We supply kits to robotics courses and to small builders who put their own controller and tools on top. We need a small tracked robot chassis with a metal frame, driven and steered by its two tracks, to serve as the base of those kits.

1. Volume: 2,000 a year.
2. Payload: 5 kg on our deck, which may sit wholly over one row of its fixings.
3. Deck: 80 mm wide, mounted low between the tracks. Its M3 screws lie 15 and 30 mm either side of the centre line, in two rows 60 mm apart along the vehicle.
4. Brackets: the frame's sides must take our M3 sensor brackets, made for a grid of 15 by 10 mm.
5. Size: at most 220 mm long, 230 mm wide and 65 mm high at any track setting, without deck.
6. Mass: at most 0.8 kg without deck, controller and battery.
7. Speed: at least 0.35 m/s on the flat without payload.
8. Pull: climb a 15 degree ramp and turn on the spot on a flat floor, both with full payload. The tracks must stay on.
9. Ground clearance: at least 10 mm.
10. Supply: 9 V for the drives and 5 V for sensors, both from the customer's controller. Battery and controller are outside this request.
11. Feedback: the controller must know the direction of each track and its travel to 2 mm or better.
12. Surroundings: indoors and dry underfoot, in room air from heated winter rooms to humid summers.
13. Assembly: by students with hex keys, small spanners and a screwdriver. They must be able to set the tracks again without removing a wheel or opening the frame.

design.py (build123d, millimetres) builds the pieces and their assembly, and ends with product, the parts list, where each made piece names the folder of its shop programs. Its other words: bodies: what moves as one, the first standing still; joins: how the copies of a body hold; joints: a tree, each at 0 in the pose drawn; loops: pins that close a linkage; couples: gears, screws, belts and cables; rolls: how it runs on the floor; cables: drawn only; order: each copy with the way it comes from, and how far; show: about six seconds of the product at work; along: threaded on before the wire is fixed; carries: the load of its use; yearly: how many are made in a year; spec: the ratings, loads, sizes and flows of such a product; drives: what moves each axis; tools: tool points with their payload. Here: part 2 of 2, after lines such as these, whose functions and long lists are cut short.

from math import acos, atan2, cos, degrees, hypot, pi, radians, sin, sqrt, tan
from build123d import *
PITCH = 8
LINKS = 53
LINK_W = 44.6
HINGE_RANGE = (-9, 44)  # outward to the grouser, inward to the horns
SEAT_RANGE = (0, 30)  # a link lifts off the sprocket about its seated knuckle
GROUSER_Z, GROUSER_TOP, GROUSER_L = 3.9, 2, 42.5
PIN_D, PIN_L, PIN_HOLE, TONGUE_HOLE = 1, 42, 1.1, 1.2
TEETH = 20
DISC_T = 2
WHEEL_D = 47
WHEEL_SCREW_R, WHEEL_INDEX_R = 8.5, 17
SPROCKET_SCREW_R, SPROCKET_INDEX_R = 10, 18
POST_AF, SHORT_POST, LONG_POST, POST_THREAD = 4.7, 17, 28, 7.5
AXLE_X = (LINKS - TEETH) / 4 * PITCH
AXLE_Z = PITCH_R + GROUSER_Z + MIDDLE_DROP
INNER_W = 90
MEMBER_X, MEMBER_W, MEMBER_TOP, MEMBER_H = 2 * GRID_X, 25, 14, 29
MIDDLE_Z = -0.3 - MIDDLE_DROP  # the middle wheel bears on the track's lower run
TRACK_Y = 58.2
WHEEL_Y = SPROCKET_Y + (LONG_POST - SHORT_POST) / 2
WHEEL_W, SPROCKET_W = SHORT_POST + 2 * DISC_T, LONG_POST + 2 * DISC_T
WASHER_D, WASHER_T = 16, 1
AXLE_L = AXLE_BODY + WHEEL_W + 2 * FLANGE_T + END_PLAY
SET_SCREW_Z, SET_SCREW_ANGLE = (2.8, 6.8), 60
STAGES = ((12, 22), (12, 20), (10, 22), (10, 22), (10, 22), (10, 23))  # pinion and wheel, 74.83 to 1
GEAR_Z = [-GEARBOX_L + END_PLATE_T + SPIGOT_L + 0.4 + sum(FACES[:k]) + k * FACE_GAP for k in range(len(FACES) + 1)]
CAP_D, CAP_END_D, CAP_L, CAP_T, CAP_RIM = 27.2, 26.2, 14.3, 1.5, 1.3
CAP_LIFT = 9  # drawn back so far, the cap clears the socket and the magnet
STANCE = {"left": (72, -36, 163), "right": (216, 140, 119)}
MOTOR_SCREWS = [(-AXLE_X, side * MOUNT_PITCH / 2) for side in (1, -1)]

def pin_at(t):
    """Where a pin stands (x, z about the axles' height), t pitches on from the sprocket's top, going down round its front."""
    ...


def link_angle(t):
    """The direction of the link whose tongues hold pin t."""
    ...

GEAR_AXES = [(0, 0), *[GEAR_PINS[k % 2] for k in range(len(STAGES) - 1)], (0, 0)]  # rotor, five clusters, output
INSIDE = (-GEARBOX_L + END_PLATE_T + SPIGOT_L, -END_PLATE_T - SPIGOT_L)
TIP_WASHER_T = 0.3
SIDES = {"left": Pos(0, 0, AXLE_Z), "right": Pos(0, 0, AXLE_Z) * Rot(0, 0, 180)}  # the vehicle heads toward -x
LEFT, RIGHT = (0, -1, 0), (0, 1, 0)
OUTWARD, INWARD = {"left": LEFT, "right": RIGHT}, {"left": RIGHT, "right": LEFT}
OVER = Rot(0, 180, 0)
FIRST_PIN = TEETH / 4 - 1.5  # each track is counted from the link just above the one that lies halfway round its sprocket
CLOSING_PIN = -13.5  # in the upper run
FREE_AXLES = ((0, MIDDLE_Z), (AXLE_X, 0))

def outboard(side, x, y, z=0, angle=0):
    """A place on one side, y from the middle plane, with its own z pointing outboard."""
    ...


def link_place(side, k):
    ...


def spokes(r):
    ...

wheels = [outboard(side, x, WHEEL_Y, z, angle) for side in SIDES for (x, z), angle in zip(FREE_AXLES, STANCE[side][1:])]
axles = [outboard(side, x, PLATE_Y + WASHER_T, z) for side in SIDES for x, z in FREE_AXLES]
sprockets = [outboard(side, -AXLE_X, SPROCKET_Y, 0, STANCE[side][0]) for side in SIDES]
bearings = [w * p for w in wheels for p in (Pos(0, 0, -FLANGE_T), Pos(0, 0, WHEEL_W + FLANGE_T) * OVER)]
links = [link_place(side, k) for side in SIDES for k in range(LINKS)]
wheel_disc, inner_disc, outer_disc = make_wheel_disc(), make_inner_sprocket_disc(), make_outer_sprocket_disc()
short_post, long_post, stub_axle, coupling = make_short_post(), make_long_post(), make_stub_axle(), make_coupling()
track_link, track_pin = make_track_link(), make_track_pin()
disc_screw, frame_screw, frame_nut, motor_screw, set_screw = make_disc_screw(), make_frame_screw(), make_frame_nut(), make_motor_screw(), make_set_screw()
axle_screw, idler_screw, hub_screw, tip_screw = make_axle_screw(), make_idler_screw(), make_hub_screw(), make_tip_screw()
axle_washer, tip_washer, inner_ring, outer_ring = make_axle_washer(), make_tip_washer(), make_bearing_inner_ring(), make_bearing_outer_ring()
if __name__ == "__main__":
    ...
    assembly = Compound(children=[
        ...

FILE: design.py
        *[s * p * Pos(0, 0, DISC_T) * long_post for s in sprockets for p in spokes(SPROCKET_SCREW_R)],  # Long post
        *[s * Pos(0, 0, SPROCKET_W) * hub_screw for s in sprockets],  # Hub screw
        *[w * p * wheel_disc for w in wheels for p in (Pos(0, 0, DISC_T) * Rot(180, 0, 0), Pos(0, 0, DISC_T + SHORT_POST))],  # Wheel disc
        *[w * p * Pos(0, 0, DISC_T) * short_post for w in wheels for p in spokes(WHEEL_SCREW_R)],  # Short post
        *[w * p * end * disc_screw for w in wheels for end in (OVER, Pos(0, 0, WHEEL_W)) for p in spokes(WHEEL_SCREW_R)],  # Disc screw
        *[s * p * end * disc_screw for s in sprockets for end in (OVER, Pos(0, 0, SPROCKET_W)) for p in spokes(SPROCKET_SCREW_R)],  # Disc screw
        *[b * inner_ring for b in bearings],  # Bearing inner ring
        *[b * outer_ring for b in bearings],  # Bearing outer ring
        *[a * stub_axle for a in axles],  # Stub axle
        *[a * Pos(0, 0, AXLE_L) * tip_washer for a in axles],  # Tip washer
        *[a * Pos(0, 0, AXLE_L + TIP_WASHER_T) * tip_screw for a in axles],  # Tip screw
        *[a * OVER * axle_washer for a in axles],  # Axle washer
        *[outboard(side, AXLE_X, INNER_W / 2) * OVER * axle_washer for side in SIDES],  # Axle washer
        *[outboard(side, 0, INNER_W / 2, MIDDLE_Z) * OVER * axle_screw for side in SIDES],  # Axle screw
        *[outboard(side, AXLE_X, INNER_W / 2 - WASHER_T) * OVER * idler_screw for side in SIDES],  # Idler screw
        *[place * track_link for place in links],  # Track link
        *[place * Pos(PITCH, GROUSER_L - 0.2 - PIN_L, 0) * Rot(-90, 0, 0) * track_pin for place in links],  # Track pin
    ])

# ---------------------------------------------------------------- the product


def copies(piece, count, group):
    """The names of a piece's copies in one of its like groups."""
    return [f"{piece}-{group * count + k + 1}" for k in range(count)]


def pivot(side, x, y, z):
    return {"at": tuple(outboard(side, x, y, z).position), "axis": OUTWARD[side]}


def hinge(name, on, side, x, y, z=0, **more):
    return {"name": name, "type": "hinge", "on": on, "moves": name, **pivot(side, x, y, z), **more}


GEARMOTOR = "25 mm gearmotor 9 V 1.2 A 150 rpm with spur gearbox 75:1"
GEARMOTOR_PARTS = {  # piece: copies in one motor, grams, material, finish
    "Gearbox front": (1, 15, "zinc", "zinc"), "Gearbox sleeve": (1, 3.6, "steel", "zinc steel"), "Gearbox rear": (1, 14, "zinc", "zinc"),
    "Gearbox screw": (2, 0.6, "steel", "zinc steel"), "Output bush": (1, 1.3, "sintered bronze", "bronze"),
    "First gear pin": (1, 0.3, "steel", "steel"), "Second gear pin": (1, 0.4, "steel", "steel"),
    "First cluster": (1, 0.8, "brass", "brass"), "Second cluster": (1, 0.6, "brass", "brass"), "Third cluster": (1, 0.9, "steel", "steel"),
    "Fourth cluster": (1, 1, "steel", "steel"), "Fifth cluster": (1, 1.3, "steel", "steel"),
    "Output shaft": (1, 3.3, "steel", "steel"), "Motor can": (1, 17, "steel", "zinc steel"), "Field magnet": (2, 5.8, "ferrite", "dark grey paint"),
    "End bell": (1, 1.5, "PA6", "black plastic"), "Brush": (2, 0.2, "brass", "brass"), "Rotor": (1, 13, "steel", "steel"), "Winding": (3, 1.8, "copper", "copper"),
}
GOLD = "#d9ad18 anodised aluminium"
BEARING = "flanged ball bearing MF74ZZ 4 x 7 x 2.5"
MAGNET = "encoder magnet 14 x 2.5, four poles, on a plastic hub for a 2 mm shaft"


def tapped(d, pitch, start, end):
    return {"male": False, "d": d, "pitch": pitch, "from": start, "to": end}


pieces = {
    "Side plate": {"folder": "side_plate", "material": "aluminium 6061-T6", "finish": GOLD},
    "Cross member": {"folder": "cross_member", "material": "aluminium 5052-H32", "finish": GOLD},
    "Wheel disc": {"folder": "wheel_disc", "material": "aluminium 5052-H32", "finish": GOLD},
    "Inner sprocket disc": {"folder": "inner_sprocket_disc", "material": "aluminium 5052-H32", "finish": GOLD},
    "Outer sprocket disc": {"folder": "outer_sprocket_disc", "material": "aluminium 5052-H32", "finish": GOLD},
    "Stub axle": {"folder": "stub_axle", "material": "stainless steel 303", "finish": "stainless steel"},
    "Coupling": {"folder": "coupling", "material": "aluminium 6061-T6", "finish": "aluminium"},
    "Track link": {"folder": "track_link", "material": "PA6", "finish": "black plastic"},
    "Track pin": {"folder": "track_pin", "material": "stainless steel 304", "finish": "stainless steel"},
    "Encoder board": {"folder": "encoder_board", "material": "FR4", "finish": "#24452f plastic"},
    "Encoder cap": {"folder": "encoder_cap", "material": "PP", "finish": "black plastic"},
    **{name: {"bought": GEARMOTOR, "grams": grams, "material": material, "finish": finish} for name, (_, grams, material, finish) in GEARMOTOR_PARTS.items()},
    "Socket": {"bought": "JST S6B-PH-K socket, 6 ways, 2 A", "grams": 0.5, "material": "PA6", "finish": "white plastic"},
    "Hall sensor": {"bought": "Hall latch US1881, SOT-23, 3.5 to 24 V, 3 mA", "grams": 0.01, "finish": "black plastic"},
    "Motor fuse": {"bought": "resettable fuse, size 1812, holds 1.5 A, trips at 3 A, 24 V", "grams": 0.05, "finish": "black plastic"},
    "Magnet disc": {"bought": MAGNET, "grams": 1.1, "material": "bonded ferrite", "finish": "dark grey paint"},
    "Magnet hub": {"bought": MAGNET, "grams": 0.2, "material": "acetal (POM)", "finish": "white plastic"},
    "Bearing inner ring": {"bought": BEARING, "grams": 0.15, "material": "bearing steel 100Cr6", "finish": "steel"},
    "Bearing outer ring": {"bought": BEARING, "grams": 0.25, "material": "bearing steel 100Cr6", "finish": "steel"},
    **{name: {"bought": f"brass hexagon standoff M3 x {length}, female both ends", "grams": grams, "material": "brass", "finish": "brass",
              "threads": [tapped(3, 0.5, (0, 0, end), (0, 0, abs(end - POST_THREAD))) for end in (0, length)]}
       for name, length, grams in (("Short post", SHORT_POST, 1.8), ("Long post", LONG_POST, 3.5))},
    "Idler screw": {"bought": "DIN 7984 M4x12 low-head socket screw", "grams": 1.8, "material": "stainless steel 304", "finish": "stainless steel",
                    "threads": [{"male": True, "d": 4, "pitch": 0.7, "from": (0, 0, 0), "to": (0, 0, -12)}]},
    "Axle washer": {"bought": "large washer M4 x 16 x 1", "grams": 1.5, "material": "stainless steel 304", "finish": "stainless steel"},
    **{name: {"bought": standard, "finish": "stainless steel"} for name, standard in {
        "Frame screw": "ISO4762 M3x10", "Frame nut": "ISO4032 M3", "Disc screw": "ISO4762 M3x8", "Motor screw": "ISO10642 M3x8", "Hub screw": "ISO4762 M4x8",
        "Axle screw": "ISO4762 M4x10", "Tip screw": "ISO7045 M2x5", "Tip washer": "ISO7089 M2"}.items()},
    "Set screw": {"bought": "ISO4026 M3x4", "finish": "blackened steel"},
}
pieces["Gearbox front"]["threads"] = [tapped(3, 0.5, (0, y, 0), (0, y, INSIDE[1])) for _, y in MOTOR_SCREWS]

# Every screw and nut of frame, wheels and couplings but the idler screws is set with medium threadlocker, which joins leaves out
# An idler screw is greased and its axle's foot left dry: the foot then grips harder than the thread drags, and the axle stands still under the key
bodies, joints, couples, loops, joins, drives = {"frame": ["Side plate-1"]}, [], [], [], [], []
for n, side in enumerate(SIDES):
    sprocket, shaft = f"{side} sprocket", f"Output shaft-{n + 1}"
    bodies[sprocket] = [shaft, *[c for piece, count in (("Coupling", 1), ("Set screw", 2), ("Inner sprocket disc", 1), ("Outer sprocket disc", 1), ("Long post", 3), ("Hub screw", 1)) for c in copies(piece, count, n)], *copies("Disc screw", 6, 4 + n)]
    joints.append(hinge(sprocket, "frame", side, -AXLE_X, INNER_W / 2))
    drives.append({"joint": sprocket, "by": [f"Motor can-{n + 1}", f"Rotor-{n + 1}"], "rated": 0.29, "peak": 0.93, "speed": 900})

    # the gear train, from the output back to the rotor
    train = [f"Rotor-{n + 1}", *[f"{piece}-{n + 1}" for piece in GEARMOTOR_PARTS if piece.endswith("cluster")], shaft]
    names = [f"{side} rotor", *[f"{side} cluster {k}" for k in range(1, len(STAGES))], sprocket]
    for k in reversed(range(len(STAGES))):
        bodies[names[k]] = [train[k]]
        x, z = GEAR_AXES[k]
        joints.append(hinge(names[k], "frame", side, x - AXLE_X, INNER_W / 2 + GEAR_Z[k], z))
        couples.append({"follows": names[k], "drive": names[k + 1], "ratio": -STAGES[k][1] / STAGES[k][0], "between": train[k:k + 2]})
    bodies[names[0]] += [*copies("Winding", 3, n), f"Magnet disc-{n + 1}", f"Magnet hub-{n + 1}"]
    joins += [[f"Magnet hub-{n + 1}", train[0], "press"], [f"Encoder cap-{n + 1}", f"Encoder board-{n + 1}", "snap"]]
    joins += [[part, f"Encoder board-{n + 1}", "solder"] for part in (*copies("Brush", 2, n), f"Socket-{n + 1}", f"Motor fuse-{n + 1}", *copies("Hall sensor", 2, n))]

    for w, (wheel, (x, z)) in enumerate(zip((f"{side} middle wheel", f"{side} idler"), FREE_AXLES), 2 * n):
        bodies[wheel] = [c for piece, count in (("Wheel disc", 2), ("Short post", 3), ("Disc screw", 6), ("Bearing outer ring", 2)) for c in copies(piece, count, w)]
        joints.append(hinge(wheel, "frame", side, x, WHEEL_Y + WHEEL_W / 2, z))
        joins += [[ring_, disc, "press"] for ring_, disc in zip(copies("Bearing outer ring", 2, w), copies("Wheel disc", 2, w))]

    # The track is a closed chain that the teeth take up and let go link by link, without end. The joints hold for one passage of link 1 round the sprocket,
    # where its knuckle turns in a tooth gap; the next knuckle then takes its part, which a fixed tree of joints can't say
    chain, pins = copies("Track link", LINKS, n), copies("Track pin", LINKS, n)
    for k in range(LINKS):
        bodies[f"{side} link {k + 1}"] = [chain[k], pins[k]]
        joins.append([pins[k], chain[k], "press"])
        t = FIRST_PIN + max(k, 1)
        x, z = pin_at(t)
        bent = (link_angle(t) - link_angle(t - 1) + 180) % 360 - 180
        on, swing = (f"{side} link {k}", [round(limit - bent, 1) for limit in HINGE_RANGE]) if k else (sprocket, SEAT_RANGE)
        joints.append(hinge(f"{side} link {k + 1}", on, side, x, TRACK_Y + LINK_W / 2, z, range=swing, limp=True))
    x, z = pin_at(FIRST_PIN)
    loops.append({"between": [f"{side} link {LINKS}", f"{side} link 1"], **pivot(side, x, TRACK_Y + LINK_W / 2, z)})


def travelled(side, pitches):
    """The joints of one side after its track has run on by so many pitches."""
    turn = pitches * 360 / TEETH
    swung = [turn, *[link_angle(FIRST_PIN + k + pitches) - link_angle(FIRST_PIN + k) for k in range(LINKS)]]
    move = {f"{side} link {k + 1}": round((swung[k + 1] - swung[k] + 180) % 360 - 180, 3) for k in range(LINKS)}
    return {**move, f"{side} sprocket": turn, f"{side} middle wheel": degrees(pitches * PITCH * 2 / WHEEL_D), f"{side} idler": turn}


def put(names, way=None, travel=0):
    return {"put": names, "from": way, "travel": travel} if way else {"put": names}


def side_steps(side, n):
    """One side is built complete on its plate: free wheels, motor, sprocket, track."""
    out, back = OUTWARD[side], INWARD[side]
    one = lambda piece: copies(piece, 1, n)
    steps = [put(one("Side plate"))]
    for w, screw in enumerate(("Axle screw", "Idler screw"), 2 * n):
        discs, screws = copies("Wheel disc", 2, w), copies("Disc screw", 6, w)
        inner, outer = zip(copies("Bearing inner ring", 2, w), copies("Bearing outer ring", 2, w))
        steps += [{"group": f"wheel {w + 1}", "steps": [
            put(discs[:1]), put(list(inner), back, 4), put(copies("Short post", 3, w), out, 5), put(screws[:3], back, 10),
            put(discs[1:], out, 5), put(screws[3:], out, 10), put(list(outer), out, 4), put(copies("Stub axle", 1, w), back, 26),
            put(copies("Tip washer", 1, w), out, 5), put(copies("Tip screw", 1, w), out, 8)]},
            put(copies("Axle washer", 1, w), out, 5), put([f"@wheel {w + 1}"], out, 10)]
        steps += [put([f"Axle washer-{5 + n}"], back, 5)] * (screw == "Idler screw") + [put(one(screw), back, 14)]
    screws = copies("Disc screw", 6, 4 + n)
    key = tuple((outboard(side, 0, 0, 0, STANCE[side][0] + SET_SCREW_ANGLE) * Pos(1, 0, 0)).position - Vector(0, 0, AXLE_Z))
    return steps + [
        {"group": f"{side} motor", "steps": [
            put([c for piece, (count, *_) in GEARMOTOR_PARTS.items() for c in copies(piece, count, n)]),
            {"group": f"{side} board", "steps": [put(one("Encoder board")), put(copies("Hall sensor", 2, n) + one("Motor fuse"), back, 5), put(one("Socket"), back, 5)]},
            put([f"@{side} board"], back, 10), put(one("Magnet hub") + one("Magnet disc"), back, 6)]},
        put([f"@{side} motor"], back, 16), put(copies("Motor screw", 2, n), out, 10),
        {"group": f"{side} sprocket", "steps": [
            put(one("Inner sprocket disc")), put(copies("Long post", 3, n), out, 5), put(screws[:3], back, 10), put(one("Outer sprocket disc"), out, 5),
            put(screws[3:], out, 10), put(one("Coupling"), back, 32), put(one("Hub screw"), out, 10)]},
        put([f"@{side} sprocket"], out, 12), put(copies("Set screw", 2, n), key, 6), *track_steps(side, n)]


def track_steps(side, n):
    """The strip is built flat in a nest, each link pinned as it is laid. It is then wrapped round the wheels, and one pin closes it in the upper run."""
    chain, pins = copies("Track link", LINKS, n), copies("Track pin", LINKS, n)
    first = round(CLOSING_PIN - FIRST_PIN - 1) % LINKS
    pin = lambda k: put([pins[k]], OUTWARD[side], PIN_L + 3)
    strip = [put([chain[first]])]
    for k in [(first - i) % LINKS for i in range(1, LINKS)]:
        strip += [put([chain[k]], tuple(link_place(side, k).z_axis.direction), 12), pin(k)]
    strip[-2]["aside"] = {chain[first]: (0, 0, 20)}  # the strip's two ends lie apart until it is wrapped
    return [{"group": f"{side} track", "steps": strip}, {"put": [f"@{side} track"], "in_place": "wound"}, pin(first)]


def bolt_steps(n, out, back):
    """The upper nuts go on first, while a spanner reaches them from below."""
    screws, nuts = copies("Frame screw", 4, n), copies("Frame nut", 4, n)
    return [step for row in range(2) for step in (put(screws[row::2], out, 12), put(nuts[row::2], back, 6))]


# The tracks are tensioned on the finished frame, before the caps go on: the idler is drawn out along its slot, held by the bare part of its axle, and clamped.
# Without its cap the other side's motor ends 22 mm from the idler screw's head, and the 2.5 mm key needs 20.5. To set a track again, that cap is pulled off by hand.
order = [*side_steps("left", 0), put(copies("Cross member", 2, 0), RIGHT, 10), *bolt_steps(0, LEFT, RIGHT),
         {"group": "right side", "steps": side_steps("right", 1)}, put(["@right side"], RIGHT, 80), *bolt_steps(1, RIGHT, LEFT),
         *[{"put": copies("Encoder cap", 1, n), "path": [(0, INWARD[side][1] * CAP_LIFT, 0), (0, 0, 2 * CAP_D)]} for n, side in enumerate(SIDES)]]


def driven(left, right):
    """The chassis after its tracks have run forward by so many pitches."""
    return {**travelled("left", left), **travelled("right", -right), "roll": (left + right) / 2 * PITCH}


STEPS = TEETH // 2 - 1
to_and_fro = [k / 2 for k in (*range(1, STEPS), *range(STEPS, -STEPS, -1), *range(-STEPS, 1))]
show = [{"move": driven(p, other * p), "seconds": 0.09, "steady": True} for other in (1, -1) for p in to_and_fro]

product = {
    "name": "Mini tracked chassis", "yearly": 2000,
    "pieces": pieces, "bodies": bodies, "joins": joins, "joints": joints, "couples": couples, "loops": loops, "drives": drives,
    "rolls": {"along": [-1, 0, 0], "wheels": []},  # no wheel touches the floor: it runs on its tracks
    # Motor rail, ways 1 and 6: 9 V from one channel of the buyer's H-bridge, 1.2 A rated and 4.5 A at stall, over 2 mm tracks on both sides of the board to the brush tags, one of them through the motor fuse.
    # The socket is the one that these gearmotors are sold with. A start's 4.5 A dies away in 0.04 s and warms a contact by under 1 K, but neither contact nor winding
    # bears a lasting stall: the bridge is to limit current to 2 A for a few seconds, which is 0.45 N m, and to 1.2 A for long, which the fuse holds at 50 degrees, and to cut a track whose encoder stands still
    # Sensor rail, ways 2 and 5: 5 V, 7 mA from the buyer's controller, for both Hall latches and their pull-ups.
    # Signals, ways 3 and 4: A and B, two pulses a rotor turn, a quarter period apart, to two inputs of the controller.
    "cables": [],
    "order": order, "show": show,
    "tools": [{"on": "Cross member-1", "at": (-MEMBER_X, 0, AXLE_Z + MEMBER_TOP), "payload_kg": 5}],  # the payload rides on both cross members
    "carries": [{"on": copies("Cross member", 2, 0), "newtons": 49}],
    "spec": {"size": [185, 200, 60], "grams": 650, "volts": 9,
             "loads": [{"joint": drive["joint"], "newton_metres": drive["peak"]} for drive in drives]},
}
